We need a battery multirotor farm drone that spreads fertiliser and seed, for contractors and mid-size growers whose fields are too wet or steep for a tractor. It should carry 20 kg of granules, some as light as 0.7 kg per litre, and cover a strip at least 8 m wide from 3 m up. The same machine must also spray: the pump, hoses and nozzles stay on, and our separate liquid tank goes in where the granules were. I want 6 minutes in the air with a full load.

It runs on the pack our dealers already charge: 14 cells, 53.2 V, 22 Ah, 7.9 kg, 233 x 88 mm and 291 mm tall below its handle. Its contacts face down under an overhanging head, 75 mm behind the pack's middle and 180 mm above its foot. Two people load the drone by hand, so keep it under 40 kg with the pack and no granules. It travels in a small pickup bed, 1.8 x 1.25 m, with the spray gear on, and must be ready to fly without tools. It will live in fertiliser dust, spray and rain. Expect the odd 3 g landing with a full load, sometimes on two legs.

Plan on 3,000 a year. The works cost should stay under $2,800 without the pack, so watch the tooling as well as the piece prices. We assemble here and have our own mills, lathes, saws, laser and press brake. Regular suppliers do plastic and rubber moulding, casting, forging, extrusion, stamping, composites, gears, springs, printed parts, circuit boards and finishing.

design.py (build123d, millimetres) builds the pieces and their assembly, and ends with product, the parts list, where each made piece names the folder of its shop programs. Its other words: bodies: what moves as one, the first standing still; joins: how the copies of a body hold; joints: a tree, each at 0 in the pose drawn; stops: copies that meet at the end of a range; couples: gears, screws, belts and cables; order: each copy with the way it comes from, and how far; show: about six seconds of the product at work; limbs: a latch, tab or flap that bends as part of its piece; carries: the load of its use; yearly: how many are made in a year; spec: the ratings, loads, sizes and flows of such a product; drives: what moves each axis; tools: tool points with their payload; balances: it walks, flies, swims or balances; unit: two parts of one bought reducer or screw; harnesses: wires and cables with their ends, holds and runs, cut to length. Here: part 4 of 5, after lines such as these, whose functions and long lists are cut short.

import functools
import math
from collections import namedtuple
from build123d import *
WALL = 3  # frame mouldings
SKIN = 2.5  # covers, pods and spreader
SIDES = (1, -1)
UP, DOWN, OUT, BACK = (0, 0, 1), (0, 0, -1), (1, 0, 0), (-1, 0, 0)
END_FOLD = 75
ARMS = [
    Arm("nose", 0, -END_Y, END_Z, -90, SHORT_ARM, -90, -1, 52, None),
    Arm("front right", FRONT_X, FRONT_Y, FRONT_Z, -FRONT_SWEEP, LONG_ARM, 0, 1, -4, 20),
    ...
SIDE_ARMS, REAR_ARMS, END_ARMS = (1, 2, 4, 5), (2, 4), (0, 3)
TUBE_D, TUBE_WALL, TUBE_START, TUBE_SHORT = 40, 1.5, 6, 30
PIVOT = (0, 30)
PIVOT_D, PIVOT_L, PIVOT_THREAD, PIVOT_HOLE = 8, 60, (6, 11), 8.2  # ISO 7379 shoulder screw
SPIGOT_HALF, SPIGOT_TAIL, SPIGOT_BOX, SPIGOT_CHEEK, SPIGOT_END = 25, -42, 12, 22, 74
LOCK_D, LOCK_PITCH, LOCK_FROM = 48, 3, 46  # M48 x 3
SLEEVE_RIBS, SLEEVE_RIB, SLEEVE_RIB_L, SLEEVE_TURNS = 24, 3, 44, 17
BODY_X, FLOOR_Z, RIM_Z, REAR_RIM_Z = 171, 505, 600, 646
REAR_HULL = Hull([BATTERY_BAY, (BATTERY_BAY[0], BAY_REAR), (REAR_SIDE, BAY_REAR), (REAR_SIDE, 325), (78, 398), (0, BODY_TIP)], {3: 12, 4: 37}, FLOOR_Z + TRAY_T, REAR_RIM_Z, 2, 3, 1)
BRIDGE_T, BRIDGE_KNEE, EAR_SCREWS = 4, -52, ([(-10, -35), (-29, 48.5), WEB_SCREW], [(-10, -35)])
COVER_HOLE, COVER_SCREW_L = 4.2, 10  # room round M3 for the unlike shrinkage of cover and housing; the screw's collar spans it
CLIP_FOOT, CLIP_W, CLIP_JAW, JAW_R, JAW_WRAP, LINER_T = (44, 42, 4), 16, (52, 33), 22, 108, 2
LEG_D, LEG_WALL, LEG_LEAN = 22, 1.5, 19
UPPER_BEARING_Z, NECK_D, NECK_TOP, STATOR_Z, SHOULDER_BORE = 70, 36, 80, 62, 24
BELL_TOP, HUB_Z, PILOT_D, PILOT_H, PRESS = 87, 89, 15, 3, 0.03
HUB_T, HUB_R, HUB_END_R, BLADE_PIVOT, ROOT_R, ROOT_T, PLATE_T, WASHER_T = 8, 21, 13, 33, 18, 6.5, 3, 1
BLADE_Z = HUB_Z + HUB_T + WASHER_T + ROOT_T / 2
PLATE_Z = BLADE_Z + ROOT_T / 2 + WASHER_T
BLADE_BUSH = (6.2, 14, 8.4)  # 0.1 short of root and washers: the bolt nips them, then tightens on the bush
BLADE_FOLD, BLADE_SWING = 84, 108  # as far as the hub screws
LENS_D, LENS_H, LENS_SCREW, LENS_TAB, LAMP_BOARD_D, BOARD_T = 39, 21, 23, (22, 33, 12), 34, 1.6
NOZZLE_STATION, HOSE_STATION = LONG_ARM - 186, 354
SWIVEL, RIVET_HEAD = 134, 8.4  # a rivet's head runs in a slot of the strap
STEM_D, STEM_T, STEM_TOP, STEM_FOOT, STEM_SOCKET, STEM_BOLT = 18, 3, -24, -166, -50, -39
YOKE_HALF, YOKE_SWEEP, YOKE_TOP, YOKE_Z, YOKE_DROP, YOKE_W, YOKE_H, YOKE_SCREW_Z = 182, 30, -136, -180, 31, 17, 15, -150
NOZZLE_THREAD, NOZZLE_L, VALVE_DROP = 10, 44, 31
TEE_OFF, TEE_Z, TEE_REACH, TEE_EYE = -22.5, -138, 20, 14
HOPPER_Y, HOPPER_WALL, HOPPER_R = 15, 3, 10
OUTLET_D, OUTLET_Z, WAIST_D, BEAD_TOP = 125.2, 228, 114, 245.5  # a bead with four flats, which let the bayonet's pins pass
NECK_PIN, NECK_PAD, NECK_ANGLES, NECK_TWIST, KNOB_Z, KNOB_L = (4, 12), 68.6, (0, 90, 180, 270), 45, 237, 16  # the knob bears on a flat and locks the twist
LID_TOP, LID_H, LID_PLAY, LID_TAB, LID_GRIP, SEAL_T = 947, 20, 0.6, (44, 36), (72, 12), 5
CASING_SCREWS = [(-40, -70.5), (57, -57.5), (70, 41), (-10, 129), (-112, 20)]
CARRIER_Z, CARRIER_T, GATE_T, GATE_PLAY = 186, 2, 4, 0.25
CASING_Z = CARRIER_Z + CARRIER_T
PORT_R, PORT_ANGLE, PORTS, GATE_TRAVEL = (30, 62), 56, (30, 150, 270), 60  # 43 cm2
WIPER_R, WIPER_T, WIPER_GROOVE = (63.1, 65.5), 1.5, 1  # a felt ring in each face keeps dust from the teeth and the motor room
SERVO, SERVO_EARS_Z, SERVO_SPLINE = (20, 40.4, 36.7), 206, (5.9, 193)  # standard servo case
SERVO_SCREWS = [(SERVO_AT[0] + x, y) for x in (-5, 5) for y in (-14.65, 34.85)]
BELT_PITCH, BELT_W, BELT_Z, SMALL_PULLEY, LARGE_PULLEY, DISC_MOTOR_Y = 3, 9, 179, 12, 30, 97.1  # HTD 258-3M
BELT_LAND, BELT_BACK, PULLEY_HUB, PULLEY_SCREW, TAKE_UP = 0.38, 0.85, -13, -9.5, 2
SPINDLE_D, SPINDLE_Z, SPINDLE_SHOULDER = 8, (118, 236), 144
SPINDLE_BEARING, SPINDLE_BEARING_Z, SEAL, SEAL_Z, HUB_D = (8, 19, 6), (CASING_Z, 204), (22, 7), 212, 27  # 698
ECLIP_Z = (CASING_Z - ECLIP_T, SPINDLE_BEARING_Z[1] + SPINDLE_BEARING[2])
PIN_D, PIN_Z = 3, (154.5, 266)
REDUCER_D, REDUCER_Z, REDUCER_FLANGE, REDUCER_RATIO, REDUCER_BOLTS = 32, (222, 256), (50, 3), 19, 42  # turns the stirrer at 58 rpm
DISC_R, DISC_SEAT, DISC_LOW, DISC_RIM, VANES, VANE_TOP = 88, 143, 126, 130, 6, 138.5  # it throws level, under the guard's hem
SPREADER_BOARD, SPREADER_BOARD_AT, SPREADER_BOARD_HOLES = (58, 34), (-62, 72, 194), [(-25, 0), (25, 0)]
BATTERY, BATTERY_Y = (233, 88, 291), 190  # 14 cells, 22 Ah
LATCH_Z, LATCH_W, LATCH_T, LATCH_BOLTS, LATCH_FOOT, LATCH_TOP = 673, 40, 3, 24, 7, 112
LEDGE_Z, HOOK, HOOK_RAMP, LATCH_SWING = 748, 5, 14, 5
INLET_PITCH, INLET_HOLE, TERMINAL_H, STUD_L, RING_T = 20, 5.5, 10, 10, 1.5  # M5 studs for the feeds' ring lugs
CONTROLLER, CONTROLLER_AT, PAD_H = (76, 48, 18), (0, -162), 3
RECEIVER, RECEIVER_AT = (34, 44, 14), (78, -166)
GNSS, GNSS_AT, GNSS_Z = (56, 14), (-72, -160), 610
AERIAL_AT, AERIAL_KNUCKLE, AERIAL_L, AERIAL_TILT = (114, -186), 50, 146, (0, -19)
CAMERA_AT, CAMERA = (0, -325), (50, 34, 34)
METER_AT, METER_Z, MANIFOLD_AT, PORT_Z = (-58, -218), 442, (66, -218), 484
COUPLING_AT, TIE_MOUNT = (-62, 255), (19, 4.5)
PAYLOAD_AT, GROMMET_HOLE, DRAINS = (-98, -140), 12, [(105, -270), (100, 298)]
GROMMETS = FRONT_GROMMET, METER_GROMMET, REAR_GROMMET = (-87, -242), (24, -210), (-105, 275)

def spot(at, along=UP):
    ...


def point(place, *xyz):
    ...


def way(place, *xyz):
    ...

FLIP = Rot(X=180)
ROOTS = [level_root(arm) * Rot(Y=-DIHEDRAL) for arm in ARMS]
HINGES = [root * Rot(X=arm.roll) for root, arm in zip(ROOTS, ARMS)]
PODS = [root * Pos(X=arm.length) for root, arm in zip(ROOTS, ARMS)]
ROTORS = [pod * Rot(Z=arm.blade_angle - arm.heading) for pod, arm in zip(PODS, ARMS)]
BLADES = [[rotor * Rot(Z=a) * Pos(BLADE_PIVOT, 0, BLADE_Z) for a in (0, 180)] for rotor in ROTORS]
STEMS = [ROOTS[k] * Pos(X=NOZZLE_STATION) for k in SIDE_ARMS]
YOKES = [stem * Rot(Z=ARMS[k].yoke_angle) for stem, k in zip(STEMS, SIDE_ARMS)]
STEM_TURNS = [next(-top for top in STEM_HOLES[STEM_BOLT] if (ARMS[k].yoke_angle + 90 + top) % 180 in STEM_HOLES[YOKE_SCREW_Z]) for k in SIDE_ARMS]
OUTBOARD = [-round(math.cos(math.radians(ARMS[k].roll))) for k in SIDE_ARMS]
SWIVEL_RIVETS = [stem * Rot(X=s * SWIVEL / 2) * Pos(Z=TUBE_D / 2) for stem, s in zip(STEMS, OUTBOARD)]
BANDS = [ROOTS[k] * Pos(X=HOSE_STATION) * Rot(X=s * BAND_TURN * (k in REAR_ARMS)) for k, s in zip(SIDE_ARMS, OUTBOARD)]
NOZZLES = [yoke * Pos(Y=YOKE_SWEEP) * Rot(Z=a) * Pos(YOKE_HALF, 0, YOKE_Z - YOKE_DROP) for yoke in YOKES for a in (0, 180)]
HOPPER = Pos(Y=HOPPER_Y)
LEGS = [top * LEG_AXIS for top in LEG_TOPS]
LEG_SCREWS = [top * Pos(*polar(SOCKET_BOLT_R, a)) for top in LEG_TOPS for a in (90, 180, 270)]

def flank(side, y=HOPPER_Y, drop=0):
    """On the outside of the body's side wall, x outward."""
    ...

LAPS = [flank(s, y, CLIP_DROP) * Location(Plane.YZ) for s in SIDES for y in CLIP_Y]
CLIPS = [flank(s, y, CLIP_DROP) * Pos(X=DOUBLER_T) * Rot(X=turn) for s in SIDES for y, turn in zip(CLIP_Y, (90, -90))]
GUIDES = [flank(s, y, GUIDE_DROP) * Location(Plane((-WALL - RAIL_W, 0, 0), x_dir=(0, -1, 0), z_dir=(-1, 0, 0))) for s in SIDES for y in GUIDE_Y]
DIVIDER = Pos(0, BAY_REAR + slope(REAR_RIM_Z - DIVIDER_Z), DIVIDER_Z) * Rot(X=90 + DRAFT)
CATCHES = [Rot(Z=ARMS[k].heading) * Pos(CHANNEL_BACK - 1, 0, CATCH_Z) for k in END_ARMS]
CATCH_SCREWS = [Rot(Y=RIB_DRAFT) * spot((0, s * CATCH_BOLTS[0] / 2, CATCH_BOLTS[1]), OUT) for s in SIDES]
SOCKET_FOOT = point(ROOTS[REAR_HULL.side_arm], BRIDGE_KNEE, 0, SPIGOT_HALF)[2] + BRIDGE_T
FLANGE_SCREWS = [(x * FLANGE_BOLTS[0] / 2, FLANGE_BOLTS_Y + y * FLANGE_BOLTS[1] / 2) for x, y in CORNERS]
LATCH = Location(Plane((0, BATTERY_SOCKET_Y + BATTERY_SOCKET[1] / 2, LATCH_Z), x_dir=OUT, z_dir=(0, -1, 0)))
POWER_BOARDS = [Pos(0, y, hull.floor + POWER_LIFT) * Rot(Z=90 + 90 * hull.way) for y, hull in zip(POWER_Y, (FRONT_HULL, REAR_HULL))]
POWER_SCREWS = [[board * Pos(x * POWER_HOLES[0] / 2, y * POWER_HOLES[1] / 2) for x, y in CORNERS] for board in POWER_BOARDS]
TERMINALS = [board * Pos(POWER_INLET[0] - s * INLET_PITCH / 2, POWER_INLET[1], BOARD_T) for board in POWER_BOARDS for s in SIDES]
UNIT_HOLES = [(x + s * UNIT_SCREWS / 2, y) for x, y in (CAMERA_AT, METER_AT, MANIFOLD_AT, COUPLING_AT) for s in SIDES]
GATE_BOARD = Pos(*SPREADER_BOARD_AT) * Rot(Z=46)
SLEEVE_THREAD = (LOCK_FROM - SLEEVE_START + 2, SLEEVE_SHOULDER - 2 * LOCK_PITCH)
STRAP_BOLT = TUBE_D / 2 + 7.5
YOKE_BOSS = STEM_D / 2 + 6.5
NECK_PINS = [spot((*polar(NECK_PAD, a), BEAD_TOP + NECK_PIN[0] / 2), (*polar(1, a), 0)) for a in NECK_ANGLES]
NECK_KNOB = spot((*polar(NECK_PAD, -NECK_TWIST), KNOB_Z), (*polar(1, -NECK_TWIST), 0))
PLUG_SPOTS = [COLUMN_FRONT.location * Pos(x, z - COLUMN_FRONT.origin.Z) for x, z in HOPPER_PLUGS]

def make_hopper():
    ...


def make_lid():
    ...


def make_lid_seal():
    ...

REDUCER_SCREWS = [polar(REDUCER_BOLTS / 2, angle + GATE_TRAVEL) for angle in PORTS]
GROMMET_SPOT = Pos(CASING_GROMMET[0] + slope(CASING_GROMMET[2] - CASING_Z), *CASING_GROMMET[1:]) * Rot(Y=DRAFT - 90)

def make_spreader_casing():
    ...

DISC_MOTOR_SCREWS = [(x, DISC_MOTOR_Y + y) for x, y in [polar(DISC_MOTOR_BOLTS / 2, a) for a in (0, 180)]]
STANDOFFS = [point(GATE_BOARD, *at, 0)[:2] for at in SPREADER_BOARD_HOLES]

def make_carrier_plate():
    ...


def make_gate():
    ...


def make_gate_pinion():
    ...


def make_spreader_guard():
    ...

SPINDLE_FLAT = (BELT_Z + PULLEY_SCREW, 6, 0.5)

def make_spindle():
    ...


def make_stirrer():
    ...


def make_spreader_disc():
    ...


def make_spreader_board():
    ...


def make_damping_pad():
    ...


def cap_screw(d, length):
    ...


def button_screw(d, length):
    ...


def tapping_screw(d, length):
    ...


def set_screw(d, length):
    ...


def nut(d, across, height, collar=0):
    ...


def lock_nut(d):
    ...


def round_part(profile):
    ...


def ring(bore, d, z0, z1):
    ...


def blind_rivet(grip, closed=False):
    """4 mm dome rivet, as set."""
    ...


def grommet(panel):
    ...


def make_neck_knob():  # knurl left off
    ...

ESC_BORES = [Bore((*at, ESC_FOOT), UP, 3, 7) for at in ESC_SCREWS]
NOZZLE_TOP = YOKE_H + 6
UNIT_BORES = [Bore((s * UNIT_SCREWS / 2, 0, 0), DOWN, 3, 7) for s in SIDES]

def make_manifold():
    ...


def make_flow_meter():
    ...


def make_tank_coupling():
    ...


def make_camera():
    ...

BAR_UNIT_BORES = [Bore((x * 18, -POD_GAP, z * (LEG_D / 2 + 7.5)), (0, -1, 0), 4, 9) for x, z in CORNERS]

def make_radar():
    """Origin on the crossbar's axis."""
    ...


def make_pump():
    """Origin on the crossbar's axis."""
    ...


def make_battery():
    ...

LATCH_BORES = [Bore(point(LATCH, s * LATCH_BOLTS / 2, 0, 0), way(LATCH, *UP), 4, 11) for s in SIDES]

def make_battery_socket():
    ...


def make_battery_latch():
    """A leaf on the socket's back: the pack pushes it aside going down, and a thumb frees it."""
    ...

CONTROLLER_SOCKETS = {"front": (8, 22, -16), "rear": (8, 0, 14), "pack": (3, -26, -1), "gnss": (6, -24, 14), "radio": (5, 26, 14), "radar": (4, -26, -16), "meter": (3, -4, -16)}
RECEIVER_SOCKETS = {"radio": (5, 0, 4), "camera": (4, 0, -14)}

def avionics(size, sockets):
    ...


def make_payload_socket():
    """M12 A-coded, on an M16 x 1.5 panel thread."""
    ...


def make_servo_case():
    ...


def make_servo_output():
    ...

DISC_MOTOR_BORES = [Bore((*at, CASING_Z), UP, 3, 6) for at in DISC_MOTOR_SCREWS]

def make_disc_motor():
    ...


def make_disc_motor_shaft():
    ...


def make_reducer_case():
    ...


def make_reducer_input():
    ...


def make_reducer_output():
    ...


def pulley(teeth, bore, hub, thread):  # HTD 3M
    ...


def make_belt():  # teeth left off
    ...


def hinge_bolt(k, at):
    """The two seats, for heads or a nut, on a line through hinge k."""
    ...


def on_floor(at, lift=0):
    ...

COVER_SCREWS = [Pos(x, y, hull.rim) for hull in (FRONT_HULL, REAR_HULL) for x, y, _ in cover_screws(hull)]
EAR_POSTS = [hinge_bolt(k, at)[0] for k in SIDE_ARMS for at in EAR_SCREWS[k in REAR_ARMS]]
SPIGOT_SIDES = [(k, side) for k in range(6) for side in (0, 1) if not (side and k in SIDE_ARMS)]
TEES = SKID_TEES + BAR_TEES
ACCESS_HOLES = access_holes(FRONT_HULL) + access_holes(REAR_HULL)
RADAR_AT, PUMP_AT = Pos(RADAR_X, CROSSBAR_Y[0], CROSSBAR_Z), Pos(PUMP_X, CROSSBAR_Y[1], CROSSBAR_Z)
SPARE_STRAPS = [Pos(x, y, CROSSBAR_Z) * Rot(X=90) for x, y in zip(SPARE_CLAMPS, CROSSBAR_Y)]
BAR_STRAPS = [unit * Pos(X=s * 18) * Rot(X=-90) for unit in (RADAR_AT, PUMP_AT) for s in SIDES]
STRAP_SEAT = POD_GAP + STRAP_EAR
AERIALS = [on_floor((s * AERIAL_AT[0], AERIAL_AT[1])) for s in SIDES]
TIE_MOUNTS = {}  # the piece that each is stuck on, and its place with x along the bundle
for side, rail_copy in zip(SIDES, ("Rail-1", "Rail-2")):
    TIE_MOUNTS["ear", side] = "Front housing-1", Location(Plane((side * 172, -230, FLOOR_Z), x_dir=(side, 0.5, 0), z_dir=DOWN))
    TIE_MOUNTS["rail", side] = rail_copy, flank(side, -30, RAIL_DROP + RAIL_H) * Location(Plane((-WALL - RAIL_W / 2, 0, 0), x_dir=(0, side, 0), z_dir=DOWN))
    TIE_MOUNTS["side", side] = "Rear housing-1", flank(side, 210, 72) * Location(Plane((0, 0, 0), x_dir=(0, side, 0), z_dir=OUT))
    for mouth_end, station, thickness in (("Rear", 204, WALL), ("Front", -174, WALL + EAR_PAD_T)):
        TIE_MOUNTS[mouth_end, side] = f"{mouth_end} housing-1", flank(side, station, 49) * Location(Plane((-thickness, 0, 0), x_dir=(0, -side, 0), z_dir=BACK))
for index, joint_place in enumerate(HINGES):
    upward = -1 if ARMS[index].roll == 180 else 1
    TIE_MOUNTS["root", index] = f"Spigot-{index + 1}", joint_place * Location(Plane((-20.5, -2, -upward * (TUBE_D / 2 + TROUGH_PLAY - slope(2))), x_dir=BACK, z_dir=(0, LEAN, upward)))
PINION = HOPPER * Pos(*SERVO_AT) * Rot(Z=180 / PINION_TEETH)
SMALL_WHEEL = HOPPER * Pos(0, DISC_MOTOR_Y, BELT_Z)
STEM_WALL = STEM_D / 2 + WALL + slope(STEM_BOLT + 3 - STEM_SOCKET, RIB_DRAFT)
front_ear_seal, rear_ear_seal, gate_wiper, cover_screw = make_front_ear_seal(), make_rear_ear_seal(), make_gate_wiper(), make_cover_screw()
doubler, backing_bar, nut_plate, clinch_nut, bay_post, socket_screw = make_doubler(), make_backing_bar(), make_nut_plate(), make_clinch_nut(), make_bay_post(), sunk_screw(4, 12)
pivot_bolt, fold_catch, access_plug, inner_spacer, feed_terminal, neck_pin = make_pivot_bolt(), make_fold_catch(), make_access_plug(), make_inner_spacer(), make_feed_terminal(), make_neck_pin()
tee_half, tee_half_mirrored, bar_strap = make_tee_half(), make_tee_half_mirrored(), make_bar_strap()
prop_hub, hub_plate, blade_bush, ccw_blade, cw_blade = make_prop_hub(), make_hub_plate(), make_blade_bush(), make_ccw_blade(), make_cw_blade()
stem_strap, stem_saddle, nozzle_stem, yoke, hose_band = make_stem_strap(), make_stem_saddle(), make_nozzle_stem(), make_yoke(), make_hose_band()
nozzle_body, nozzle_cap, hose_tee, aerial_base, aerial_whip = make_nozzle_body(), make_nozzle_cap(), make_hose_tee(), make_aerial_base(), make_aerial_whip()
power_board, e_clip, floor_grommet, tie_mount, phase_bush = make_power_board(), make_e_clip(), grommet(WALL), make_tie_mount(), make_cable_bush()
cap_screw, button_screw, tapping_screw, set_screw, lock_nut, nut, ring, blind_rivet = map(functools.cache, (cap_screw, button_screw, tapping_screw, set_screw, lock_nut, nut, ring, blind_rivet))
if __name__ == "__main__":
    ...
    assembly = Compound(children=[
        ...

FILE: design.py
        *[p * Pos(Z=z) * ring(BLADE_BUSH[1] + 0.2, 26, 0, WASHER_T) for pair in BLADES for p in pair for z in (-ROOT_T / 2 - WASHER_T, ROOT_T / 2)],  # Blade washer
        *[p * Pos(Z=HUB_Z + HUB_T - BLADE_Z) * blade_bush for pair in BLADES for p in pair],  # Blade bush
        *[p * Pos(Z=PLATE_Z) * hub_plate for p in ROTORS],  # Hub plate
        *[p * Pos(Z=PLATE_Z + PLATE_T - BLADE_Z) * button_screw(6, 20) for pair in BLADES for p in pair],  # Blade bolt

        *[p * blind_rivet(TUBE_WALL + 0.3) for p in SWIVEL_RIVETS],  # Swivel rivet
        *[p * stem_strap for p in STEMS],  # Stem strap
        *[p * stem_saddle for p in STEMS],  # Stem saddle
        *[p * Pos(0, s * STRAP_BOLT, STRAP_SEAT) * cap_screw(4, 16) for p in STEMS for s in SIDES],  # Strap bolt
        *[p * Pos(0, s * STRAP_BOLT, -STRAP_SEAT) * FLIP * lock_nut(4) for p in STEMS for s in SIDES],  # Strap nut
        *[p * Rot(Z=turn) * nozzle_stem for p, turn in zip(STEMS, STEM_TURNS)],  # Nozzle stem
        *[p * spot((STEM_WALL, 0, STEM_BOLT), OUT) * cap_screw(3, 30) for p in STEMS],  # Stem bolt
        *[p * spot((-STEM_WALL, 0, STEM_BOLT), BACK) * lock_nut(3) for p in STEMS],  # Stem nut
        *[p * yoke for p in YOKES],  # Yoke
        *[p * spot((0, YOKE_BOSS, YOKE_SCREW_Z), (0, 1, 0)) * lock_nut(3) for p in YOKES],  # Yoke nut
        *[p * hose_tee for p in YOKES],  # Hose tee
        *[p * spot((0, -YOKE_BOSS - TEE_EYE, YOKE_SCREW_Z), (0, -1, 0)) * cap_screw(3, 50) for p in YOKES],  # Yoke bolt
        *[p * nozzle_body for p in NOZZLES],  # Nozzle body
        *[p * Pos(Z=-NOZZLE_L) * nozzle_cap for p in NOZZLES],  # Nozzle cap
        *[p * Rot(Y=90) * hose_band for p in BANDS],  # Hose band

        HOPPER * make_hopper(),  # Hopper-1
        *[HOPPER * p * blind_rivet(HOPPER_WALL + 0.2, True) for p in PLUG_SPOTS],  # Hopper plug
        HOPPER * make_lid(),  # Lid-1
        HOPPER * Pos(Z=LID_TOP - SKIN - SEAL_T) * make_lid_seal(),  # Lid seal-1
        HOPPER * make_spreader_casing(),  # Spreader casing-1
        *[HOPPER * p * neck_pin for p in NECK_PINS],  # Neck pin
        HOPPER * NECK_KNOB * ring(4, 5, -5, 0),  # Neck insert-1
        HOPPER * NECK_KNOB * Pos(Z=WAIST_D / 2 + 0.2 + KNOB_L - NECK_PAD) * make_neck_knob(),  # Neck knob-1
        HOPPER * GROMMET_SPOT * grommet(SKIN),  # Casing grommet-1
        HOPPER * Pos(Z=CARRIER_Z) * make_carrier_plate(),  # Carrier plate-1
        HOPPER * make_spreader_guard(),  # Spreader guard-1
        *[HOPPER * Pos(*at, CASING_Z + 4) * tapping_screw(3.5, 16) for at in CASING_SCREWS],  # Casing screw
        HOPPER * Pos(Z=CASING_Z + GATE_PLAY) * make_gate(),  # Gate-1
        *[HOPPER * Pos(Z=CASING_Z + GATE_PLAY + z) * gate_wiper for z in (WIPER_GROOVE - WIPER_T, GATE_T - WIPER_GROOVE)],  # Gate wiper
        PINION * Pos(Z=CASING_Z + GATE_PLAY) * make_gate_pinion(),  # Gate pinion-1
        PINION * Pos(Z=SERVO_SPLINE[1]) * make_servo_output(),  # Servo output-1
        PINION * Pos(Z=SERVO_SPLINE[1] - 2) * FLIP * button_screw(3, 6),  # Pinion screw-1
        HOPPER * make_servo_case(),  # Servo case-1
        *[HOPPER * Pos(*at, SERVO_EARS_Z) * FLIP * tapping_screw(2.9, 9.5) for at in SERVO_SCREWS],  # Servo screw
        HOPPER * make_disc_motor(),  # Disc motor-1
        HOPPER * Pos(Y=DISC_MOTOR_Y) * make_disc_motor_shaft(),  # Disc motor shaft-1
        *[HOPPER * Pos(*at, CARRIER_Z) * FLIP * button_screw(3, 6) for at in DISC_MOTOR_SCREWS],  # Disc motor screw
        SMALL_WHEEL * pulley(SMALL_PULLEY, 5, 13, 3),  # Small pulley-1
        SMALL_WHEEL * spot((6, 0, PULLEY_SCREW), OUT) * set_screw(3, 4),  # Small pulley screw-1
        HOPPER * Pos(Z=BELT_Z) * pulley(LARGE_PULLEY, SPINDLE_D, 18, 4),  # Large pulley-1
        HOPPER * spot((8.5, 0, SPINDLE_FLAT[0]), OUT) * set_screw(4, 5),  # Large pulley screw-1
        HOPPER * Pos(Z=BELT_Z) * make_belt(),  # Belt-1
        HOPPER * make_spindle(),  # Spindle-1
        *[HOPPER * Pos(Z=z) * ring(12.2, SPINDLE_BEARING[1], 0, SPINDLE_BEARING[2]) for z in SPINDLE_BEARING_Z],  # Spindle bearing outer
        *[HOPPER * Pos(Z=z) * ring(SPINDLE_D, 11.5, 0, SPINDLE_BEARING[2]) for z in SPINDLE_BEARING_Z],  # Spindle bearing inner
        *[HOPPER * Pos(Z=z) * e_clip for z in ECLIP_Z],  # Spindle clip
        HOPPER * Pos(Z=SEAL_Z) * round_part([(4, 5), (5.5, 0), (SEAL[0] / 2, 0), (SEAL[0] / 2, SEAL[1]), (9.5, SEAL[1]), (9.5, 2), (6.5, 2), (6, 6), (4, 6)]),  # Spindle seal-1
        *[HOPPER * spot((-8, 0, z), OUT) * ring(1.8, PIN_D, 0, 16) for z in PIN_Z],  # Cross pin
        HOPPER * make_reducer_case(),  # Reducer case-1
        HOPPER * make_reducer_input(),  # Reducer input-1
        HOPPER * make_reducer_output(),  # Reducer output-1
        *[HOPPER * Pos(*at, REDUCER_Z[0] + REDUCER_FLANGE[1]) * tapping_screw(2.9, 9.5) for at in REDUCER_SCREWS],  # Reducer screw
        HOPPER * make_stirrer(),  # Stirrer-1
        HOPPER * make_spreader_disc(),  # Spreader disc-1
        HOPPER * Pos(Z=DISC_SEAT - 1.6) * ring(6.4, 12, 0, 1.6),  # Disc washer-1
        HOPPER * Pos(Z=DISC_SEAT - 1.6) * FLIP * lock_nut(6),  # Disc nut-1

        Pos(0, BATTERY_Y, REAR_HULL.floor) * make_battery(),  # Battery-1
        Location() * make_battery_socket(),  # Battery socket-1
        *[Pos(*at, REAR_RIM_Z) * socket_screw for at in FLANGE_SCREWS],  # Socket screw
        *[Pos(*at, SOCKET_FOOT - BRIDGE_T) * FLIP * clinch_nut for at in FLANGE_SCREWS],  # Socket nut
        LATCH * make_battery_latch(),  # Battery latch-1
        *[LATCH * Pos(s * LATCH_BOLTS / 2, 0, -LATCH_T) * FLIP * button_screw(4, 12) for s in SIDES],  # Latch screw
        *[p * power_board for p in POWER_BOARDS],  # Power board
        *[p * feed_terminal for p in TERMINALS],  # Feed terminal
        *[p * Pos(Z=TERMINAL_H + RING_T) * lock_nut(5) for p in TERMINALS],  # Terminal nut
        *[p * Pos(Z=BOARD_T) * tapping_screw(2.9, 9.5) for screws in POWER_SCREWS for p in screws],  # Board screw
        HOPPER * GATE_BOARD * make_spreader_board(),  # Spreader board-1
        *[HOPPER * Pos(*at, CARRIER_Z) * ring(3, 4.2, 0, 8) for at in STANDOFFS],  # Standoff
        *[HOPPER * GATE_BOARD * Pos(*at, BOARD_T) * button_screw(3, 6) for at in SPREADER_BOARD_HOLES],  # Standoff screw
        on_floor(CONTROLLER_AT, WALL) * make_damping_pad(),  # Damping pad-1
        on_floor(CONTROLLER_AT, WALL + PAD_H) * avionics(CONTROLLER, CONTROLLER_SOCKETS),  # Flight controller-1
        on_floor(RECEIVER_AT, WALL) * avionics(RECEIVER, RECEIVER_SOCKETS),  # Receiver-1
        Pos(*GNSS_AT, GNSS_Z) * round_part([(0, 0), (GNSS[0] / 2, 0), (GNSS[0] / 2, GNSS[1] - 5), (GNSS[0] / 2 - 8, GNSS[1]), (0, GNSS[1])]),  # Satellite antenna-1
        *[p * aerial_base for p in AERIALS],  # Aerial base
        *[p * Pos(Z=-AERIAL_KNUCKLE) * Rot(Y=tilt) * aerial_whip for p, tilt in zip(AERIALS, AERIAL_TILT)],  # Aerial whip
        *[p * Pos(Z=WALL) * nut(6, 10, 3) for p in AERIALS],  # Aerial nut
        on_floor(CAMERA_AT) * make_camera(),  # Camera-1

        on_floor(METER_AT) * make_flow_meter(),  # Flow meter-1
        on_floor(MANIFOLD_AT) * make_manifold(),  # Manifold-1
        on_floor(COUPLING_AT) * make_tank_coupling(),  # Tank coupling-1
        *[p * tie_mount for _, p in TIE_MOUNTS.values()],  # Tie mount
        *[on_floor(at, WALL) * button_screw(3, 8) for at in UNIT_HOLES],  # Unit screw
        on_floor(PAYLOAD_AT) * make_payload_socket(),  # Payload socket-1
        on_floor(PAYLOAD_AT, WALL) * nut(16, 24, 8),  # Payload nut-1
        *[on_floor(at, WALL) * floor_grommet for at in GROMMETS],  # Floor grommet
        RADAR_AT * make_radar(),  # Radar-1
        PUMP_AT * make_pump(),  # Pump-1
        *[p * bar_strap for p in (*BAR_STRAPS, *SPARE_STRAPS, *[q * FLIP for q in SPARE_STRAPS])],  # Bar strap
        *[p * Pos(0, s * (LEG_D / 2 + 7.5), STRAP_SEAT) * cap_screw(4, 12) for p in BAR_STRAPS for s in SIDES],  # Bar screw
        *[p * Pos(0, s * (LEG_D / 2 + 7.5), STRAP_SEAT) * cap_screw(4, 16) for p in SPARE_STRAPS for s in SIDES],  # Bar bolt
        *[p * Pos(0, s * (LEG_D / 2 + 7.5), -STRAP_SEAT) * FLIP * lock_nut(4) for p in SPARE_STRAPS for s in SIDES],  # Bar nut
    ])


# ---- Pieces
def made(material, finish, *names, **more):
    return {name: {"folder": name.lower().replace(" ", "_"), "material": material, "finish": finish, **more} for name in names}


def stainless(size, *names):
    return {name: {"bought": size, "material": "stainless steel 304", "finish": "blackened steel"} for name in names}


def unit(name, material, finish, grams, **more):
    return {"bought": name, "material": material, "finish": finish, "grams": grams, **more}


def thread(male, d, pitch, start, end):
    return {"male": male, "d": d, "pitch": pitch, "from": start, "to": end}


def tapped(bores):
    return [thread(False, b.d, {3: 0.5, 4: 0.7}[b.d], b.at, tuple(Vector(b.at) + Vector(b.along) * b.depth)) for b in bores]


BLACK, COATED, ANODISED, NAVY = "#1b1c20 plastic", "#17181b paint", "#17181b anodised", "#141c3c plastic"
MOTOR = "frameless outrunner motor 9616, 100 rpm/V, 14S, 4.5 N m, 9 N m peak"
SERVO_NAME = "waterproof servo 40 x 20, metal gears, 6 V, 270 deg, 1 N m"
DISC_MOTOR_NAME = "brushless motor 48 mm with built-in driver, 24 to 80 V, 150 W, 2750 rpm, 0.45 N m"
REDUCER_NAME = "sealed planetary reducer 32 mm, 19 to 1, 3 N m, hollow input 8 with flat, output shaft 8"
NOZZLE_NAME = "spray nozzle with drip valve and bayonet cap, 110-015, M10x1, push-in 6"
AERIAL_NAME = "2.4 GHz swivel whip aerial with bulkhead and pigtail"
PIECES = {
    **made("PA6-GF30", BLACK, "Front housing", "Rear housing", "Arm clip", "Hopper guide", "Bay post", "Battery latch", "Leg socket", "Tee half", "Tee half mirrored", "Stem strap", "Stem saddle", "Yoke", "Bar strap",
           "Spreader casing", "Spreader guard", "Spreader disc", "Stirrer"),
    **made("PA6-GF30", BLACK, "CCW blade", "CW blade"),
    **made("PA6-GF30", BLACK, "Lock sleeve", threads=[thread(False, LOCK_D, LOCK_PITCH, *[(0, 0, z) for z in SLEEVE_THREAD])]),
    **made("ASA", NAVY, "Front cover", "Rear cover"),
    **made("rubber NBR", "black rubber", "Front gasket", "Rear gasket"),
    **made("rubber EPDM", "black rubber", "Clip liner", "Foot", "Hose band", "Front ear seal", "Rear ear seal"),
    **made("foam", "black rubber", "Lid seal", "Damping pad"),
    **made("felt", "grey felt", "Gate wiper"),
    **made("TPU", "black rubber", "Fold catch"),  # 64 Shore D
    **made("aluminium 6063-T6", ANODISED, "Rail", "Leg", "Crossbar", "Skid", "Nozzle stem"),
    **made("aluminium 5052-H32", ANODISED, "Divider", "Battery tray", "Doubler", "Nut plate", "Front bridge", "Rear bridge", "Front tie", "Rear tie", "Hub plate", "Carrier plate"),
    **made("aluminium A380", COATED, "Spigot", "Root lug", threads=[thread(True, LOCK_D, LOCK_PITCH, (LOCK_FROM, 0, 0), (SPIGOT_END, 0, 0))]),
    **made("aluminium A380", COATED, "Motor mount", "Pod cap", "Motor base", "Bell"),
    **made("aluminium 6061-T6", ANODISED, "Prop hub", "Backing bar"),
    **made("aluminium 6061-T6", "aluminium", "Bearing spacer", "Inner spacer"),
    **made("stainless steel 303", "stainless steel", "Motor shaft", "Blade bush", "Spindle"),
    **made("PC", "#ff6a30 plastic", "Red lens", folder="lamp_lens"),
    **made("PC", "#9ccc4a plastic", "Green lens", folder="lamp_lens"),
    **made("HDPE", "#dcdde0 plastic", "Hopper"),
    **made("PP", BLACK, "Lid"),
    **made("acetal (POM)", BLACK, "Gate"),
    **made("PA6", "white plastic", "Gate pinion"),
    **made("FR4", "green plastic", "Power board", "Lamp board", "Spreader board"),

    **stainless("ISO4762 M3x14", "Hub screw"),
    **stainless("ISO4762 M3x30", "Stem bolt"),
    **stainless("ISO4762 M3x50", "Yoke bolt"),
    **stainless("ISO4762 M4x10", "Motor screw"),
    **stainless("ISO4762 M4x12", "Leg screw", "Bar screw"),
    **stainless("ISO4762 M4x14", "Pod screw"),
    **stainless("ISO4762 M4x16", "Strap bolt", "Bar bolt"),
    **stainless("ISO4762 M4x40", "Leg bolt"),
    **stainless("ISO4762 M4x45", "Rail bolt"),
    **stainless("ISO4762 M5x10", "Retainer screw"),
    **stainless("ISO4762 M5x12", "Spigot screw"),
    **stainless("ISO4762 M5x16", "Tie screw"),
    **stainless("ISO10642 M4x12", "Socket screw"),
    **stainless("ISO7380 M3x6", "Pinion screw", "Disc motor screw", "Standoff screw"),
    **stainless("ISO7380 M3x8", "Controller screw", "Lens screw", "Unit screw"),
    **stainless("ISO7380 M4x12", "Divider screw", "Latch screw"),
    **stainless("ISO7380 M4x16", "Catch screw"),
    **stainless("ISO7380 M5x12", "Ear screw"),
    **stainless("ISO7380 M6x20", "Blade bolt"),
    **stainless("ISO4026 M3x4", "Small pulley screw"),
    **stainless("ISO4026 M4x5", "Large pulley screw"),
    **stainless("TAPPING 2.9x9.5", "Servo screw", "Board screw", "Reducer screw"),
    **stainless("TAPPING 3.5x16", "Casing screw"),
    **stainless("TAPPING 4.2x16", "Tee screw"),
    **stainless("ISO10511 M3", "Stem nut", "Yoke nut"),
    **stainless("ISO10511 M4", "Catch nut", "Divider nut", "Leg nut", "Strap nut", "Bar nut"),
    **stainless("ISO7040 M5", "Terminal nut"),
    **stainless("ISO7040 M6", "Pivot nut", "Disc nut"),
    **stainless("ISO4035 M6x0.75", "Aerial nut"),
    **stainless("ISO4035 M16x1.5", "Payload nut"),
    **stainless("ISO7089 M6", "Pivot washer", "Disc washer"),
    **stainless("ISO7380 M8x20", "Doubler bolt"),
    "Spindle clip": {"bought": "DIN6799 6", "material": "stainless spring steel 301", "flexible": True},
    "Cover insert": {"bought": "INSERT M3x5"},
    "Neck insert": {"bought": "INSERT M4x5"},
    "Leg insert": {"bought": "INSERT M4x8"},
    "Ear insert": {"bought": "INSERT M5x10"},
    "Standoff": {"bought": "STANDOFF M3x8"},
    "Rail nut": {"bought": "CLINCH M4"},
    "Socket nut": {"bought": "CLINCH M4"},
    "Motor bearing outer": {"bought": "BEARING 6001"},
    "Motor bearing inner": {"bought": "BEARING 6001"},
    "Spindle bearing outer": {"bought": "BEARING 698"},
    "Spindle bearing inner": {"bought": "BEARING 698"},
    "Guide rivet": unit("blind rivet 4 x 8, dome, aluminium, grip 3 to 5", "aluminium AlMg3.5", COATED, 0.35, set=True),
    "Post rivet": unit("blind rivet 4 x 8, dome, aluminium, grip 3 to 5", "aluminium AlMg3.5", COATED, 0.35, set=True),
    "Lug rivet": unit("blind rivet 4 x 10, dome, aluminium, grip 5 to 6.5", "aluminium AlMg3.5", COATED, 0.38, set=True),
    "Swivel rivet": unit("blind rivet 4 x 6, dome, aluminium, grip 1 to 3", "aluminium AlMg3.5", COATED, 0.3, set=True),
    "Hopper plug": unit("blind rivet 4 x 8, dome, closed end, aluminium, grip 3 to 5", "aluminium AlMg3.5", "grey paint", 0.35, set=True),
    "Rail spacer": unit("round spacer, bore 4.2, 8 across, 34 long, aluminium", "aluminium 6061", "aluminium", 3.3),
    "Cover screw": unit("button head socket screw with collar ISO 7380-2 M3 x 10, stainless", "stainless steel 304", "blackened steel", 0.85, threads=[thread(True, 3, 0.5, (0, 0, 0), (0, 0, -COVER_SCREW_L))]),
    "Pivot bolt": unit("shoulder screw ISO 7379 8 x 60, thread M6, stainless", "stainless steel 304", "blackened steel", 31, threads=[thread(True, PIVOT_THREAD[0], 1, (0, 0, -PIVOT_L), (0, 0, -PIVOT_L - PIVOT_THREAD[1]))]),
    "Pivot bush": unit("flanged plain bush 8 x 10 x 8, flange 15, solid bronze CuSn8", "bronze", "brass", 2.9),
    "Access plug": unit("rubber blanking plug for a 7.5 mm hole, 13 long", "rubber EPDM", "black rubber", 0.6),
    "Retainer": unit("large washer ISO 7093 M5 x 15", "stainless steel 304", "stainless steel", 1.5),
    "Blade washer": unit("PTFE thrust washer 14.2 x 26 x 1", "PTFE", BLACK, 0.8),
    "Cross pin": unit("spring pin ISO 8752 3 x 16, stainless", "stainless spring steel 301", "stainless steel", 0.6),  # drawn at the size of its hole, without the slit
    "Neck pin": unit("grooved pin ISO 8741 4 x 12, stainless", "stainless steel 303", "stainless steel", 1.2),
    "Neck knob": unit("knurled thumb screw DIN 464 M4 x 16, stainless", "stainless steel 303", "blackened steel", 9, threads=[thread(True, 4, 0.7, (0, 0, 0), (0, 0, -KNOB_L))]),
    "Spindle seal": unit("rotary shaft seal 8 x 22 x 7, type A, nbr", "rubber", "black rubber", 5.1),
    "Cable bush": unit("ribbed push-in cable grommet for a 14 mm hole, bore 12, 11 long", "TPE", "black rubber", 0.7),
    "Floor grommet": unit("rubber grommet for a 12 mm hole, bore 4.8, 3 mm panel", "rubber", "black rubber", 1, flexible=True),
    "Casing grommet": unit("rubber grommet for a 12 mm hole, bore 4.8, 2.5 mm panel", "rubber", "black rubber", 1, flexible=True),
    "Long arm": unit("roll-wrapped carbon fibre tube 40 x 37 x 694, drilled", "carbon fibre", "#222327 plastic", 195),
    "Short arm": unit("roll-wrapped carbon fibre tube 40 x 37 x 454, drilled", "carbon fibre", "#222327 plastic", 128),
    "Stator": unit(MOTOR, "electrical steel", "copper", 400),
    "Magnet ring": unit(MOTOR, "steel", COATED, 190),
    "Speed controller": unit("potted brushless speed controller 14S 61 V, 120 A, with 12 V lamp output", "aluminium", COATED, 130, threads=tapped(ESC_BORES)),
    "Nozzle body": unit(NOZZLE_NAME, "acetal (POM)", BLACK, 24, threads=[thread(True, NOZZLE_THREAD, 1, (0, 0, 0), (0, 0, NOZZLE_TOP))]),
    "Nozzle cap": unit(NOZZLE_NAME, "acetal (POM)", "#2f6b58 plastic", 9),
    "Hose tee": unit("push-in hose tee 6-8-6 with mounting eye", "acetal (POM)", BLACK, 11),
    "Manifold": unit("push-in hose manifold 10 to 4 x 8", "acetal (POM)", BLACK, 35, threads=tapped(UNIT_BORES)),
    "Flow meter": unit("turbine flow meter 12 V, 0.3 to 10 L/min, push-in 10", "acetal (POM)", "white plastic", 50, threads=tapped(UNIT_BORES)),
    "Tank coupling": unit("quick coupling with shut-off valve for the liquid tank, push-in 10", "acetal (POM)", BLACK, 25, threads=tapped(UNIT_BORES)),
    "Tie mount": unit("self-adhesive cable tie mount 19 x 19", "PA6", BLACK, 0.8),
    "Pump": unit("brushless diaphragm pump 14S, 60 W, 8 L/min, push-in 10", "PP", BLACK, 480, threads=tapped(BAR_UNIT_BORES)),
    "Radar": unit("obstacle radar 24 GHz, 12 V 2 W, CAN", "PC", "#34333a plastic", 110, threads=tapped(BAR_UNIT_BORES)),
    "Camera": unit("pilot camera with two lamps, 12 V 3 W", "PC", BLACK, 70, threads=tapped(UNIT_BORES)),
    "Flight controller": unit("flight controller with inertial sensors and barometer, 12 V 2 W", "aluminium", "dark grey paint", 90),
    "Receiver": unit("radio and video link 2.4 GHz, 12 V 2 W", "aluminium", "dark grey paint", 35),
    "Satellite antenna": unit("GNSS receiver with compass, 5 V", "ABS", "white plastic", 40),
    "Aerial base": unit(AERIAL_NAME, "PC", BLACK, 12, threads=[thread(True, 6, 0.75, (0, 0, 0), (0, 0, 11))]),
    "Aerial whip": unit(AERIAL_NAME, "PC", BLACK, 12),
    "Payload socket": unit("M12 panel socket, A-coded, 4 pins, 250 V 4 A, with leads", "brass", "nickel", 18, threads=[thread(True, 16, 1.5, (0, 0, 0), (0, 0, 13))]),
    "Battery": unit("lithium battery pack 14S 53.2 V 22 Ah with switch, slow 300 A fuse, protection, thermistor and CAN charge gauge", "PC", "#2a2c31 plastic", 7940),
    "Battery socket": unit("drop-in battery socket, two 12 mm poles 80 V 300 A (600 A for 10 s) and three CAN contacts, anti-spark, potted, with leads", "PA6", "#e0a020 plastic", 160, threads=tapped(LATCH_BORES)),
    "Feed terminal": unit("solder-in stud terminal M5, 180 A, tinned brass", "brass", "nickel", 9, threads=[thread(True, 5, 0.8, (0, 0, TERMINAL_H), (0, 0, TERMINAL_H + STUD_L))]),
    "Servo case": unit(SERVO_NAME, "PA6-GF30", BLACK, 58.8),
    "Servo output": unit(SERVO_NAME, "brass", "brass", 1.2, threads=[thread(False, 3, 0.5, (0, 0, 0), (0, 0, 5))]),
    "Disc motor": unit(DISC_MOTOR_NAME, "steel", COATED, 360, threads=tapped(DISC_MOTOR_BORES)),
    "Disc motor shaft": unit(DISC_MOTOR_NAME, "steel", "steel", 6),
    "Reducer case": unit(REDUCER_NAME, "stainless steel 304", "stainless steel", 115),
    "Reducer input": unit(REDUCER_NAME, "steel", "steel", 13),
    "Reducer output": unit(REDUCER_NAME, "stainless steel 303", "stainless steel", 12),
    "Small pulley": unit("HTD 3M toothed pulley, 12 teeth, for a 9 mm belt, one set screw, bore 5", "aluminium 6061", "aluminium", 4.3, threads=[thread(False, 3, 0.5, (2.5, 0, PULLEY_SCREW), (6.5, 0, PULLEY_SCREW))]),
    "Large pulley": unit("HTD 3M toothed pulley, 30 teeth, for a 9 mm belt, one set screw, bore 8", "aluminium 6061", "aluminium", 21, threads=[thread(False, 4, 0.7, (4, 0, PULLEY_SCREW), (9, 0, PULLEY_SCREW))]),
    "Belt": unit("timing belt round-tooth 3 mm, 9 wide, endless, 258 long, 86 teeth", "rubber", "black rubber", 5.5, flexible=True),
}


def one(name, k=0):
    return f"{name}-{k + 1}"


def some(name, count, k=0):
    """The k-th set of so many copies."""
    return [one(name, k * count + i) for i in range(count)]


def among(name, k, members, count=1):
    return some(name, count, list(members).index(k))


def tube_of(k):
    return (among("Long arm", k, SIDE_ARMS) if k in SIDE_ARMS else among("Short arm", k, END_ARMS))[0]


def lens_of(k):
    front = ARMS[k].y < 0
    return among("Red lens" if front else "Green lens", k, [i for i, arm in enumerate(ARMS) if (arm.y < 0) == front])[0]


def blades_of(k):
    spin = ARMS[k].spin
    return among("CCW blade" if spin > 0 else "CW blade", k, [i for i, arm in enumerate(ARMS) if arm.spin == spin], 2)


def mount_of(name, which):
    return one("Tie mount", list(TIE_MOUNTS).index((name, which)))


def clip_of(k):
    """A side arm folds into the clip at the body's other end."""
    return (ARMS[k].x < 0) * 2 + (ARMS[k].y < 0)


def fold_angle(k):
    if k in END_ARMS:
        return END_FOLD
    x, y, _ = point(HINGES[k].inverse() * CLIPS[clip_of(k)], *CLIP_JAW, 0)
    return round(math.degrees(math.atan2(y - PIVOT[1], x) + math.asin(PIVOT[1] / math.hypot(x, y - PIVOT[1]))), 1)


def hinge(name, on, place, axis=UP, **more):
    return {"name": name, "type": "hinge", "on": on, "moves": name, "at": point(place, 0, 0, 0), "axis": way(place, *axis), **more}


# ---- Bodies, joins, joints and drives
def turned_to(k, angle, fold=0):
    """Rotor k at an angle to its arm, its blades folded by so much."""
    arm = ARMS[k]
    return {f"{arm.name} rotor": (angle - arm.blade_angle + arm.heading) % 360, **{f"{arm.name} blade {i}": s * fold for i, s in zip((1, 2), SIDES) if fold}}


def before_folding(k):
    """The rear arms fold first with their nozzles swung up; then the front ones swing in under them."""
    arm = ARMS[k]
    pose = {f"{arm.name} lock": 360 * SLEEVE_TURNS}
    if k in END_ARMS:
        return {**pose, **turned_to(k, 90, BLADE_FOLD)}
    other = next(i for i in SIDE_ARMS if i != k and ARMS[i].x * arm.x > 0)
    if arm.y > 0:
        swing = OUTBOARD[SIDE_ARMS.index(k)] * (SWIVEL if abs(arm.yoke_angle) > 45 else 108)
        return {**pose, **turned_to(END_ARMS[0], 0), **turned_to(other, 90, -BLADE_FOLD), **turned_to(k, 90, BLADE_FOLD), f"{arm.name} nozzles": swing}
    return {**pose, **turned_to(END_ARMS[1], 0), **before_folding(other), f"{ARMS[other].name} arm": fold_angle(other), f"{arm.name} nozzles": OUTBOARD[SIDE_ARMS.index(k)] * 8}


bodies = {"frame": ["Front housing-1"]}
joins, joints, stops, drives = [], [], [], []
for k, arm in enumerate(ARMS):
    fold, lock, rotor, nozzles = (f"{arm.name} {part}" for part in ("arm", "lock", "rotor", "nozzles"))
    bodies[fold] = [tube_of(k), lens_of(k), *[one(n, k) for n in ("Root lug", "Lug rivet", "Motor mount", "Pod cap", "Speed controller", "Lamp board", "Motor base", "Stator", "Bearing spacer", "Cable bush")],
                    *[c for n, count in (("Pivot bush", 2), ("Pod screw", 6), ("Controller screw", 2), ("Lens screw", 2), ("Motor screw", 4), ("Motor bearing outer", 2)) for c in some(n, count, k)]]
    bodies[lock] = [one("Lock sleeve", k)]
    bodies[rotor] = [*[one(n, k) for n in ("Bell", "Magnet ring", "Motor shaft", "Inner spacer", "Retainer", "Retainer screw", "Prop hub", "Hub plate")],
                     *[c for n, count in (("Motor bearing inner", 2), ("Hub screw", 4), ("Blade washer", 4), ("Blade bush", 2), ("Blade bolt", 2)) for c in some(n, count, k)]]
    joins += [[one("Root lug", k), tube_of(k), "glue"], [one("Stator", k), one("Motor base", k), "glue"], [one("Magnet ring", k), one("Bell", k), "glue"], [one("Motor shaft", k), one("Bell", k), "press"],
              *[[c, one("Root lug", k), "press"] for c in some("Pivot bush", 2, k)], *[[c, one("Motor base", k), "press"] for c in some("Motor bearing outer", 2, k)],
              [one("Pod cap", k), tube_of(k), "clamp"], [one("Cable bush", k), one("Motor mount", k), "press"]]  # its ribs are left off
    joints.append(hinge(fold, "frame", HINGES[k] * Pos(*PIVOT), range=[0, fold_angle(k)], after=before_folding(k), holds_by=[one("Lock sleeve", k), one("Spigot", k)]))
    stops.append({"joint": fold, "at": 0, "between": [one("Root lug", k), one("Spigot", k)]})
    joints.append(hinge(lock, fold, HINGES[k], OUT, type="screw", pitch=LOCK_PITCH, range=[0, 360 * SLEEVE_TURNS], comes_out=True))  # nine turns free it, then it slides
    joints.append(hinge(rotor, fold, PODS[k] * Pos(Z=STATOR_Z)))
    drives.append({"joint": rotor, "by": [one("Stator", k), one("Magnet ring", k)], "rated": 4.5, "peak": 9, "speed": 6 * 4300})
    for i, blade in enumerate(blades_of(k)):
        bodies[f"{arm.name} blade {i + 1}"] = [blade]
        joints.append(hinge(f"{arm.name} blade {i + 1}", rotor, BLADES[k][i], range=[-BLADE_SWING, BLADE_SWING], holds_by=[one("Blade washer", 4 * k + 2 * i), blade]))
    if k in END_ARMS:
        stops.append({"joint": fold, "at": END_FOLD, "between": [one("Root lug", k), one("Fold catch", END_ARMS.index(k))]})
    else:
        n = SIDE_ARMS.index(k)
        bodies[fold] += [one("Hose band", n), one("Swivel rivet", n)]
        bodies[nozzles] = [*[one(p, n) for p in ("Stem saddle", "Stem strap", "Nozzle stem", "Stem bolt", "Stem nut", "Yoke", "Hose tee", "Yoke bolt", "Yoke nut")],
                           *[c for p in ("Strap bolt", "Strap nut", "Nozzle body", "Nozzle cap") for c in some(p, 2, n)]]
        joins.append([one("Hose band", n), tube_of(k), "press"])
        joints.append(hinge(nozzles, fold, STEMS[n], OUT, range=sorted([0, OUTBOARD[n] * SWIVEL]), after=turned_to(k, 0), holds_by=[one("Stem saddle", n), tube_of(k)]))
        stops += [{"joint": nozzles, "at": at, "between": [one("Stem strap", n), one("Swivel rivet", n)]} for at in (0, OUTBOARD[n] * SWIVEL)]

bodies.update({
    "gate": ["Gate-1", *some("Gate wiper", 2)],
    "gate servo": ["Gate pinion-1", "Servo output-1", "Pinion screw-1"],
    "disc": ["Spindle-1", "Spreader disc-1", "Reducer input-1", "Large pulley-1", "Large pulley screw-1", "Disc washer-1", "Disc nut-1", "Cross pin-1", *some("Spindle bearing inner", 2), *some("Spindle clip", 2)],
    "stirrer": ["Reducer output-1", "Stirrer-1", "Cross pin-2"],
    "disc motor": ["Disc motor shaft-1", "Small pulley-1", "Small pulley screw-1"],
    "battery": ["Battery-1"],
})
joints += [hinge("gate", "frame", HOPPER * Pos(Z=CASING_Z), range=[0, GATE_TRAVEL]), hinge("gate servo", "frame", PINION * Pos(Z=SERVO_SPLINE[1])), hinge("disc", "frame", HOPPER * Pos(Z=CASING_Z)), hinge("disc motor", "frame", SMALL_WHEEL),
           hinge("stirrer", "frame", HOPPER * Pos(Z=REDUCER_Z[1])),
           hinge("battery", "frame", Pos(0, BATTERY_Y, REAR_HULL.floor), type="slide", range=[0, 160], comes_out=True, after={"battery latch": LATCH_SWING}, holds_by="hand")]
stops.append({"joint": "battery", "at": 0, "between": ["Battery-1", "Battery tray-1"]})
limbs = [{"name": "battery latch", "of": "Battery latch-1", "box": [(-LATCH_W, LATCH_FOOT, -2 * LATCH_T), (LATCH_W, LATCH_TOP + 1, 2 * HOOK)], "at": point(LATCH, 0, LATCH_FOOT, -LATCH_T / 2), "axis": BACK, "range": [0, LATCH_SWING]}]
drives += [{"joint": "gate", "by": ["Servo case-1", "Servo output-1"], "rated": 1.3, "peak": 3.8, "speed": 80},
           {"joint": "disc", "by": ["Disc motor-1", "Disc motor shaft-1"], "rated": 1.05, "peak": 2, "speed": 6 * 1100}]
HOUSINGS = ["Front housing-1", "Rear housing-1"]
joins += [[c, "Spreader casing-1", "press"] for c in ("Neck insert-1", *some("Neck pin", 4))]
joins += [[one("Cover insert", i), HOUSINGS[p.position.Y > 0], "press"] for i, p in enumerate(COVER_SCREWS)]
joins += [[one("Leg insert", i), HOUSINGS[p.position.Y > 0], "press"] for i, p in enumerate(LEG_SCREWS)]
joins += [[one("Ear insert", i), HOUSINGS[p.position.Y > 0], "press"] for i, p in enumerate(EAR_POSTS)]
joins += [[one("Access plug", i), HOUSINGS[p.position.Y > 0], "press"] for i, p in enumerate(ACCESS_HOLES)]
joins += [[c, one("Nut plate", i), "press"] for i in range(4) for c in some("Rail nut", 4, i)] + [[c, "Rear bridge-1", "press"] for c in some("Socket nut", 4)]
joins += [[c, one("Power board", i), "solder"] for i in range(2) for c in some("Feed terminal", 2, i)]
for i in range(4):
    joins += [[one("Clip liner", i), one("Arm clip", i), "glue"], [one("Foot", i), one("Skid", i // 2), "press"],
              *[[one("Tee half", tee), bar, "clamp"] for tee, bar in ((i, one("Leg", i)), (i, one("Skid", i // 2)), (4 + i, one("Leg", i)), (4 + i, one("Crossbar", i % 2)))]]
joins += [[one("Bar strap", i), one("Crossbar", bar), "clamp"] for i, bar in enumerate((0, 0, 1, 1, 0, 1))]
for i in range(2):
    joins += [["Hopper-1", one("Rail", i), "rests"], [one("Standoff", i), "Carrier plate-1", "press"], [one("Cross pin", i), ("Spindle-1", "Reducer output-1")[i], "press"],
              [one("Gate wiper", i), "Gate-1", "press"], [one("Spindle bearing outer", i), "Spreader casing-1", "glue"], [one("Spindle bearing inner", i), "Spindle-1", "press"]]
joins += [[one("Tie mount", i), base, "glue"] for i, (base, _) in enumerate(TIE_MOUNTS.values())]
joins += [[seal, f"{name} bridge-1", "glue"] for name in ("Front", "Rear") for seal in some(f"{name} ear seal", 2)]
joins += [["Lid-1", "Hopper-1", "snap"], ["Lid seal-1", "Lid-1", "press"], ["Spindle seal-1", "Spreader casing-1", "press"], ["Damping pad-1", "Front housing-1", "glue"], ["Flight controller-1", "Damping pad-1", "glue"],
          ["Receiver-1", "Front housing-1", "glue"], ["Satellite antenna-1", "Front housing-1", "glue"]]


# ---- Order of assembly
def put(copies, place=Location(), side=UP, travel=40):
    return {"put": [copies] if isinstance(copies, str) else copies, "from": way(place, *side), "travel": travel}


def led(copies, *moves):
    return {"put": [copies] if isinstance(copies, str) else copies, "path": moves}


def first(copy):
    return {"put": [copy]}


def bolted(bolts, nuts, place, side=UP, travel=40):
    return [put(bolts, place, side, travel), put(nuts, place, tuple(-v for v in side), 12)]


def arm_steps(k):
    name, pod, joint, along = ARMS[k].name, PODS[k], HINGES[k], ARMS[k].length
    bearings = [[one("Motor bearing outer", 2 * k + i), one("Motor bearing inner", 2 * k + i)] for i in (0, 1)]
    bell = [first(one("Bell", k)), put(one("Motor shaft", k), pod, UP, 50), put(one("Magnet ring", k), pod, DOWN, 50)]
    drive = [first(one("Motor base", k)), put(bearings[1], pod, DOWN), put([one("Bearing spacer", k), one("Inner spacer", k)], pod, DOWN), put(bearings[0], pod, DOWN), put(one("Stator", k), pod),
             {"group": f"{name} bell", "steps": bell}, put(f"@{name} bell", pod, UP, 50), put(one("Retainer", k), pod, DOWN), put(one("Retainer screw", k), pod, DOWN),
             put(one("Motor mount", k), pod, DOWN), put([*some("Motor screw", 4, k), one("Cable bush", k)], pod, DOWN, 70),
             put(one("Lamp board", k), pod, OUT), put(lens_of(k), pod, OUT), put(some("Lens screw", 2, k), pod, OUT)]
    cap = [first(one("Pod cap", k)), put(one("Speed controller", k), pod), put(some("Controller screw", 2, k), pod, DOWN)]
    steps = [first(tube_of(k)), put(one("Root lug", k), joint, (0, 1, 0)), put(one("Lug rivet", k), joint, (0, 1, 0)), put(one("Pivot bush", 2 * k), joint), put(one("Pivot bush", 2 * k + 1), joint, DOWN),
             {"group": f"{name} spigot", "steps": [first(one("Spigot", k)), led(mount_of("root", k), way(TIE_MOUNTS["root", k][1], 0, 0, 5), way(joint, 0, 60, 0))]}, put(f"@{name} spigot", joint, BACK, 120), put(one("Lock sleeve", k), joint, OUT, along),
             *[put(among("Hose band", k, SIDE_ARMS), joint, OUT, along - HOSE_STATION) for _ in range(k in SIDE_ARMS)],
             {"group": f"{name} drive", "steps": drive}, put(f"@{name} drive", pod, UP, 60), {"group": f"{name} cap", "steps": cap}, put(f"@{name} cap", pod, DOWN, 60), put(some("Pod screw", 6, k), pod, DOWN)]
    if k in END_ARMS:
        fixing = [*[led(spigot_screws(k, side), (s * 14, 0, 0), (0, math.copysign(2, ARMS[k].y), 0), (0, 0, 120)) for side, s in enumerate(SIDES)],
                  *[put(one("Access plug", i), p, UP, 25) for i, p in enumerate(ACCESS_HOLES) if p.position.Y * ARMS[k].y > 0], *pivot_steps(k)]
    else:
        fixing = [led(spigot_screws(k, 1), way(ROOTS[k], 0, 0, -16.5), (0, 0, -90))]
    return [{"group": f"{name} arm", "steps": steps}, put(f"@{name} arm", joint, OUT, 120), *fixing]


def spigot_screws(k, side):
    return among("Spigot screw", (k, side), SPIGOT_SIDES, 2) if (k, side) in SPIGOT_SIDES else among("Tie screw", k, SIDE_ARMS, 2)


def pivot_steps(k):
    seat = hinge_bolt(k, PIVOT)[0]
    return [put(one("Pivot bolt", k), seat, UP, 74), put(one("Pivot washer", k), seat, DOWN, 50), put(one("Pivot nut", k), seat, DOWN, 50)]


def propeller_steps(k):
    pod, washers = PODS[k], some("Blade washer", 4, k)
    return [put(copies, pod) for copies in (one("Prop hub", k), some("Hub screw", 4, k), some("Blade bush", 2, k), washers[::2], blades_of(k), washers[1::2], one("Hub plate", k), some("Blade bolt", 2, k))]


def nozzle_steps(n):
    stem, yoke = STEMS[n], YOKES[n]
    steps = [first(one("Yoke", n)), put(some("Nozzle body", 2, n), yoke, DOWN), put(some("Nozzle cap", 2, n), yoke, DOWN), put(one("Nozzle stem", n), yoke),
             put(one("Hose tee", n), yoke, (0, -1, 0)), *bolted(one("Yoke bolt", n), one("Yoke nut", n), yoke, (0, -1, 0), 55), put(one("Stem saddle", n), stem), *bolted(one("Stem bolt", n), one("Stem nut", n), stem, OUT)]
    return [{"group": f"nozzles {n + 1}", "steps": steps}, put(f"@nozzles {n + 1}", stem, DOWN), put(one("Stem strap", n), stem), put(one("Swivel rivet", n), SWIVEL_RIVETS[n]),
            put(some("Strap bolt", 2, n), stem), led(some("Strap nut", 2, n), way(stem, 0, 0, -12), way(stem, -60, 0, 0))]


def tee_steps(i):
    return [put(one("Tee half", i), TEES[i]), put(one("Tee half mirrored", i), TEES[i], DOWN), put(some("Tee screw", 2, i), TEES[i])]


def from_above(*copies, travel=40):
    return [put(c, travel=travel) for c in copies]


def from_below(*copies, travel=40):
    return [put(c, side=DOWN, travel=travel) for c in copies]


def housing_steps(rear):
    steps = [first(HOUSINGS[rear])]
    for i in (rear, rear + 2):
        steps += [put(one("Doubler", i), LAPS[i]), put(one("Backing bar", i), LAPS[i], (0, 1, 0), 140), put(some("Doubler bolt", 2, i), LAPS[i])]
    return steps


order = [*housing_steps(0), *[put(one("Rail", i), flank(s), UP, 70) for i, s in enumerate(SIDES)], {"group": "rear housing", "steps": housing_steps(1)}, put("@rear housing", side=(0, 1, 0), travel=70),
         put(some("Cover insert", len(COVER_SCREWS))), *from_below(some("Leg insert", 12), "Battery tray-1")]
for i in range(4):
    order += [{"group": f"nut plate {i + 1}", "steps": [first(one("Nut plate", i)), put(some("Rail nut", 4, i), LAPS[i], DOWN)]}, put(f"@nut plate {i + 1}", LAPS[i], (0, 1, 0), 140),
              put(some("Rail spacer", 4, i), LAPS[i]), put(one("Arm clip", i), LAPS[i]), put(one("Clip liner", i), CLIPS[i], UP, 20), put(some("Rail bolt", 4, i), LAPS[i], UP, 70),
              put(one("Hopper guide", i), GUIDES[i]), put(some("Guide rivet", 2, i), GUIDES[i])]
order += [put(some("Bay post", 2)), *from_below(some("Post rivet", 4)), put("Divider-1", DIVIDER, (0, 1, 0), 50), *bolted(some("Divider screw", 4), some("Divider nut", 4), DIVIDER)]
for i, place in enumerate(CATCHES):
    order += [put(one("Fold catch", i), place, DOWN), *bolted(some("Catch screw", 2, i), some("Catch nut", 2, i), place * CATCH_SCREWS[0])]
order += [put(one("Ear insert", i), p) for i, p in enumerate(EAR_POSTS)]
order += from_below(some("Leg socket", 4), some("Leg screw", 12))
for i in range(4):
    order += [put(one("Leg", i), LEGS[i], UP, 60), *bolted(some("Leg bolt", 2, i), some("Leg nut", 2, i), LEGS[i], OUT, 42)]
order += [*from_below(some("Skid", 2)), put("Crossbar-1", side=(0, -1, 0)), put("Crossbar-2", side=(0, 1, 0))]
order += [step for i in range(8) for step in tee_steps(i)]
order += [put(one("Foot", i), side=(0, SIDES[i % 2], 0), travel=70) for i in range(4)]
order += [put(["Radar-1", "Pump-1"], side=(0, -1, 0), travel=20), put(some("Bar strap", 4), side=(0, 1, 0)), put(some("Bar screw", 8), side=(0, 1, 0)),
          put(some("Bar strap", 2, 2), SPARE_STRAPS[0]), put(some("Bar strap", 2, 3), SPARE_STRAPS[0], DOWN), *bolted(some("Bar bolt", 4), some("Bar nut", 4), SPARE_STRAPS[0])]
order += [{"group": f"power board {i + 1}", "steps": [first(one("Power board", i)), put(some("Feed terminal", 2, i))]} for i in range(2)]
order += [*from_below(["Camera-1", "Flow meter-1", "Manifold-1", "Tank coupling-1", "Payload socket-1", *some("Aerial base", 2)], some("Aerial whip", 2)), *from_above(*some("Floor grommet", 3), travel=140),
          *from_above([*some("Unit screw", len(UNIT_HOLES)), "Payload nut-1", *some("Aerial nut", 2)], "@power board 1", "@power board 2", some("Board screw", 8), "Damping pad-1", ["Flight controller-1", "Receiver-1"], "Satellite antenna-1", travel=140)]
order += [put(mount_of(*key), p, UP, 15) for key, (_, p) in TIE_MOUNTS.items() if key[0] != "root"]
order += [put(["Front tie-1", "Rear tie-1"], travel=110), *[step for k in range(6) for step in arm_steps(k)]]
order += [{"group": "rear bridge", "steps": [first("Rear bridge-1"), *from_below(some("Socket nut", 4))]}, *from_above("Front bridge-1", "@rear bridge", travel=70), *[put(one("Ear screw", i), p) for i, p in enumerate(EAR_POSTS)]]
order += [step for k in SIDE_ARMS for step in (put(spigot_screws(k, 0), ROOTS[k]), *pivot_steps(k))]
order += from_above("Battery socket-1", some("Socket screw", 4), some("Terminal nut", 4))
order += [step for n in range(4) for step in nozzle_steps(n)]
order += from_above(some("Front ear seal", 2) + some("Rear ear seal", 2), ["Front gasket-1", "Rear gasket-1"], ["Front cover-1", "Rear cover-1"], some("Cover screw", len(COVER_SCREWS)), travel=120)
order += [put("Battery latch-1", LATCH, DOWN), put(some("Latch screw", 2), LATCH, DOWN)]
spindle_bearings = [[one("Spindle bearing outer", i), one("Spindle bearing inner", i)] for i in (0, 1)]
carrier = [first("Carrier plate-1"), *from_below(some("Standoff", 2)), *from_above("Spreader board-1", some("Standoff screw", 2), ["Disc motor-1", "Disc motor shaft-1"]), *from_below(some("Disc motor screw", 2))]

spreader = [first("Spreader casing-1"), put("Neck insert-1", NECK_KNOB), *[put(one("Neck pin", i), p) for i, p in enumerate(NECK_PINS)], put("Casing grommet-1", GROMMET_SPOT),
            # Each bearing is pressed on by its inner ring, with the spindle's top end on the anvil; the outer rings slide into their bonded seats.
            {"group": "spindle", "steps": [first("Spindle-1"), put("Spindle clip-2", side=BACK), *from_below(spindle_bearings[1], travel=100)]}, put("@spindle", travel=140),
            *from_below(spindle_bearings[0], travel=90), put("Spindle clip-1", side=BACK, travel=15), put("Spindle seal-1", travel=60),
            *from_above(["Reducer case-1", "Reducer input-1", "Reducer output-1"], some("Reducer screw", 3), "Stirrer-1", travel=60), put("Cross pin-2", side=OUT, travel=20),
            {"group": "gate", "steps": [first("Gate-1"), *from_below("Gate wiper-1"), put("Gate wiper-2")]},
            *from_below(["Servo case-1", "Servo output-1"], some("Servo screw", 4), "@gate", "Gate pinion-1", "Pinion screw-1", travel=90),
            {"group": "carrier", "steps": carrier}, *from_below("@carrier", travel=130),
            # The belt can't pass the flanges: it is looped round the loose pulleys, and the three go on together while the motor is slid in.
            {"group": "belt drive", "steps": [{"put": ["Large pulley-1", "Small pulley-1"]}, {"put": ["Belt-1"], "in_place": "wound"}]},
            *from_below("@belt drive", travel=80), put(["Large pulley screw-1", "Small pulley screw-1"], side=OUT),
            *from_below("Spreader guard-1", travel=80), put(some("Casing screw", 5), travel=70), put("Cross pin-1", side=OUT, travel=20),
            *from_below("Spreader disc-1", "Disc washer-1", "Disc nut-1", travel=50)]
order += [{"group": "hopper", "steps": [first("Hopper-1"), put(some("Hopper plug", 5), PLUG_SPOTS[0])]}, put("@hopper", travel=500), {"group": "spreader", "steps": spreader},
          {**put("@spreader", side=DOWN, travel=100), "turn": {"at": point(HOPPER, 0, 0, 0), "axis": UP, "angle": -NECK_TWIST}}, put("Neck knob-1", NECK_KNOB, UP, 20),
          {"group": "lid", "steps": [first("Lid-1"), *from_below("Lid seal-1")]}, put("@lid")]
order += [step for k in range(6) for step in propeller_steps(k)]
order += from_above("Battery-1", travel=160)
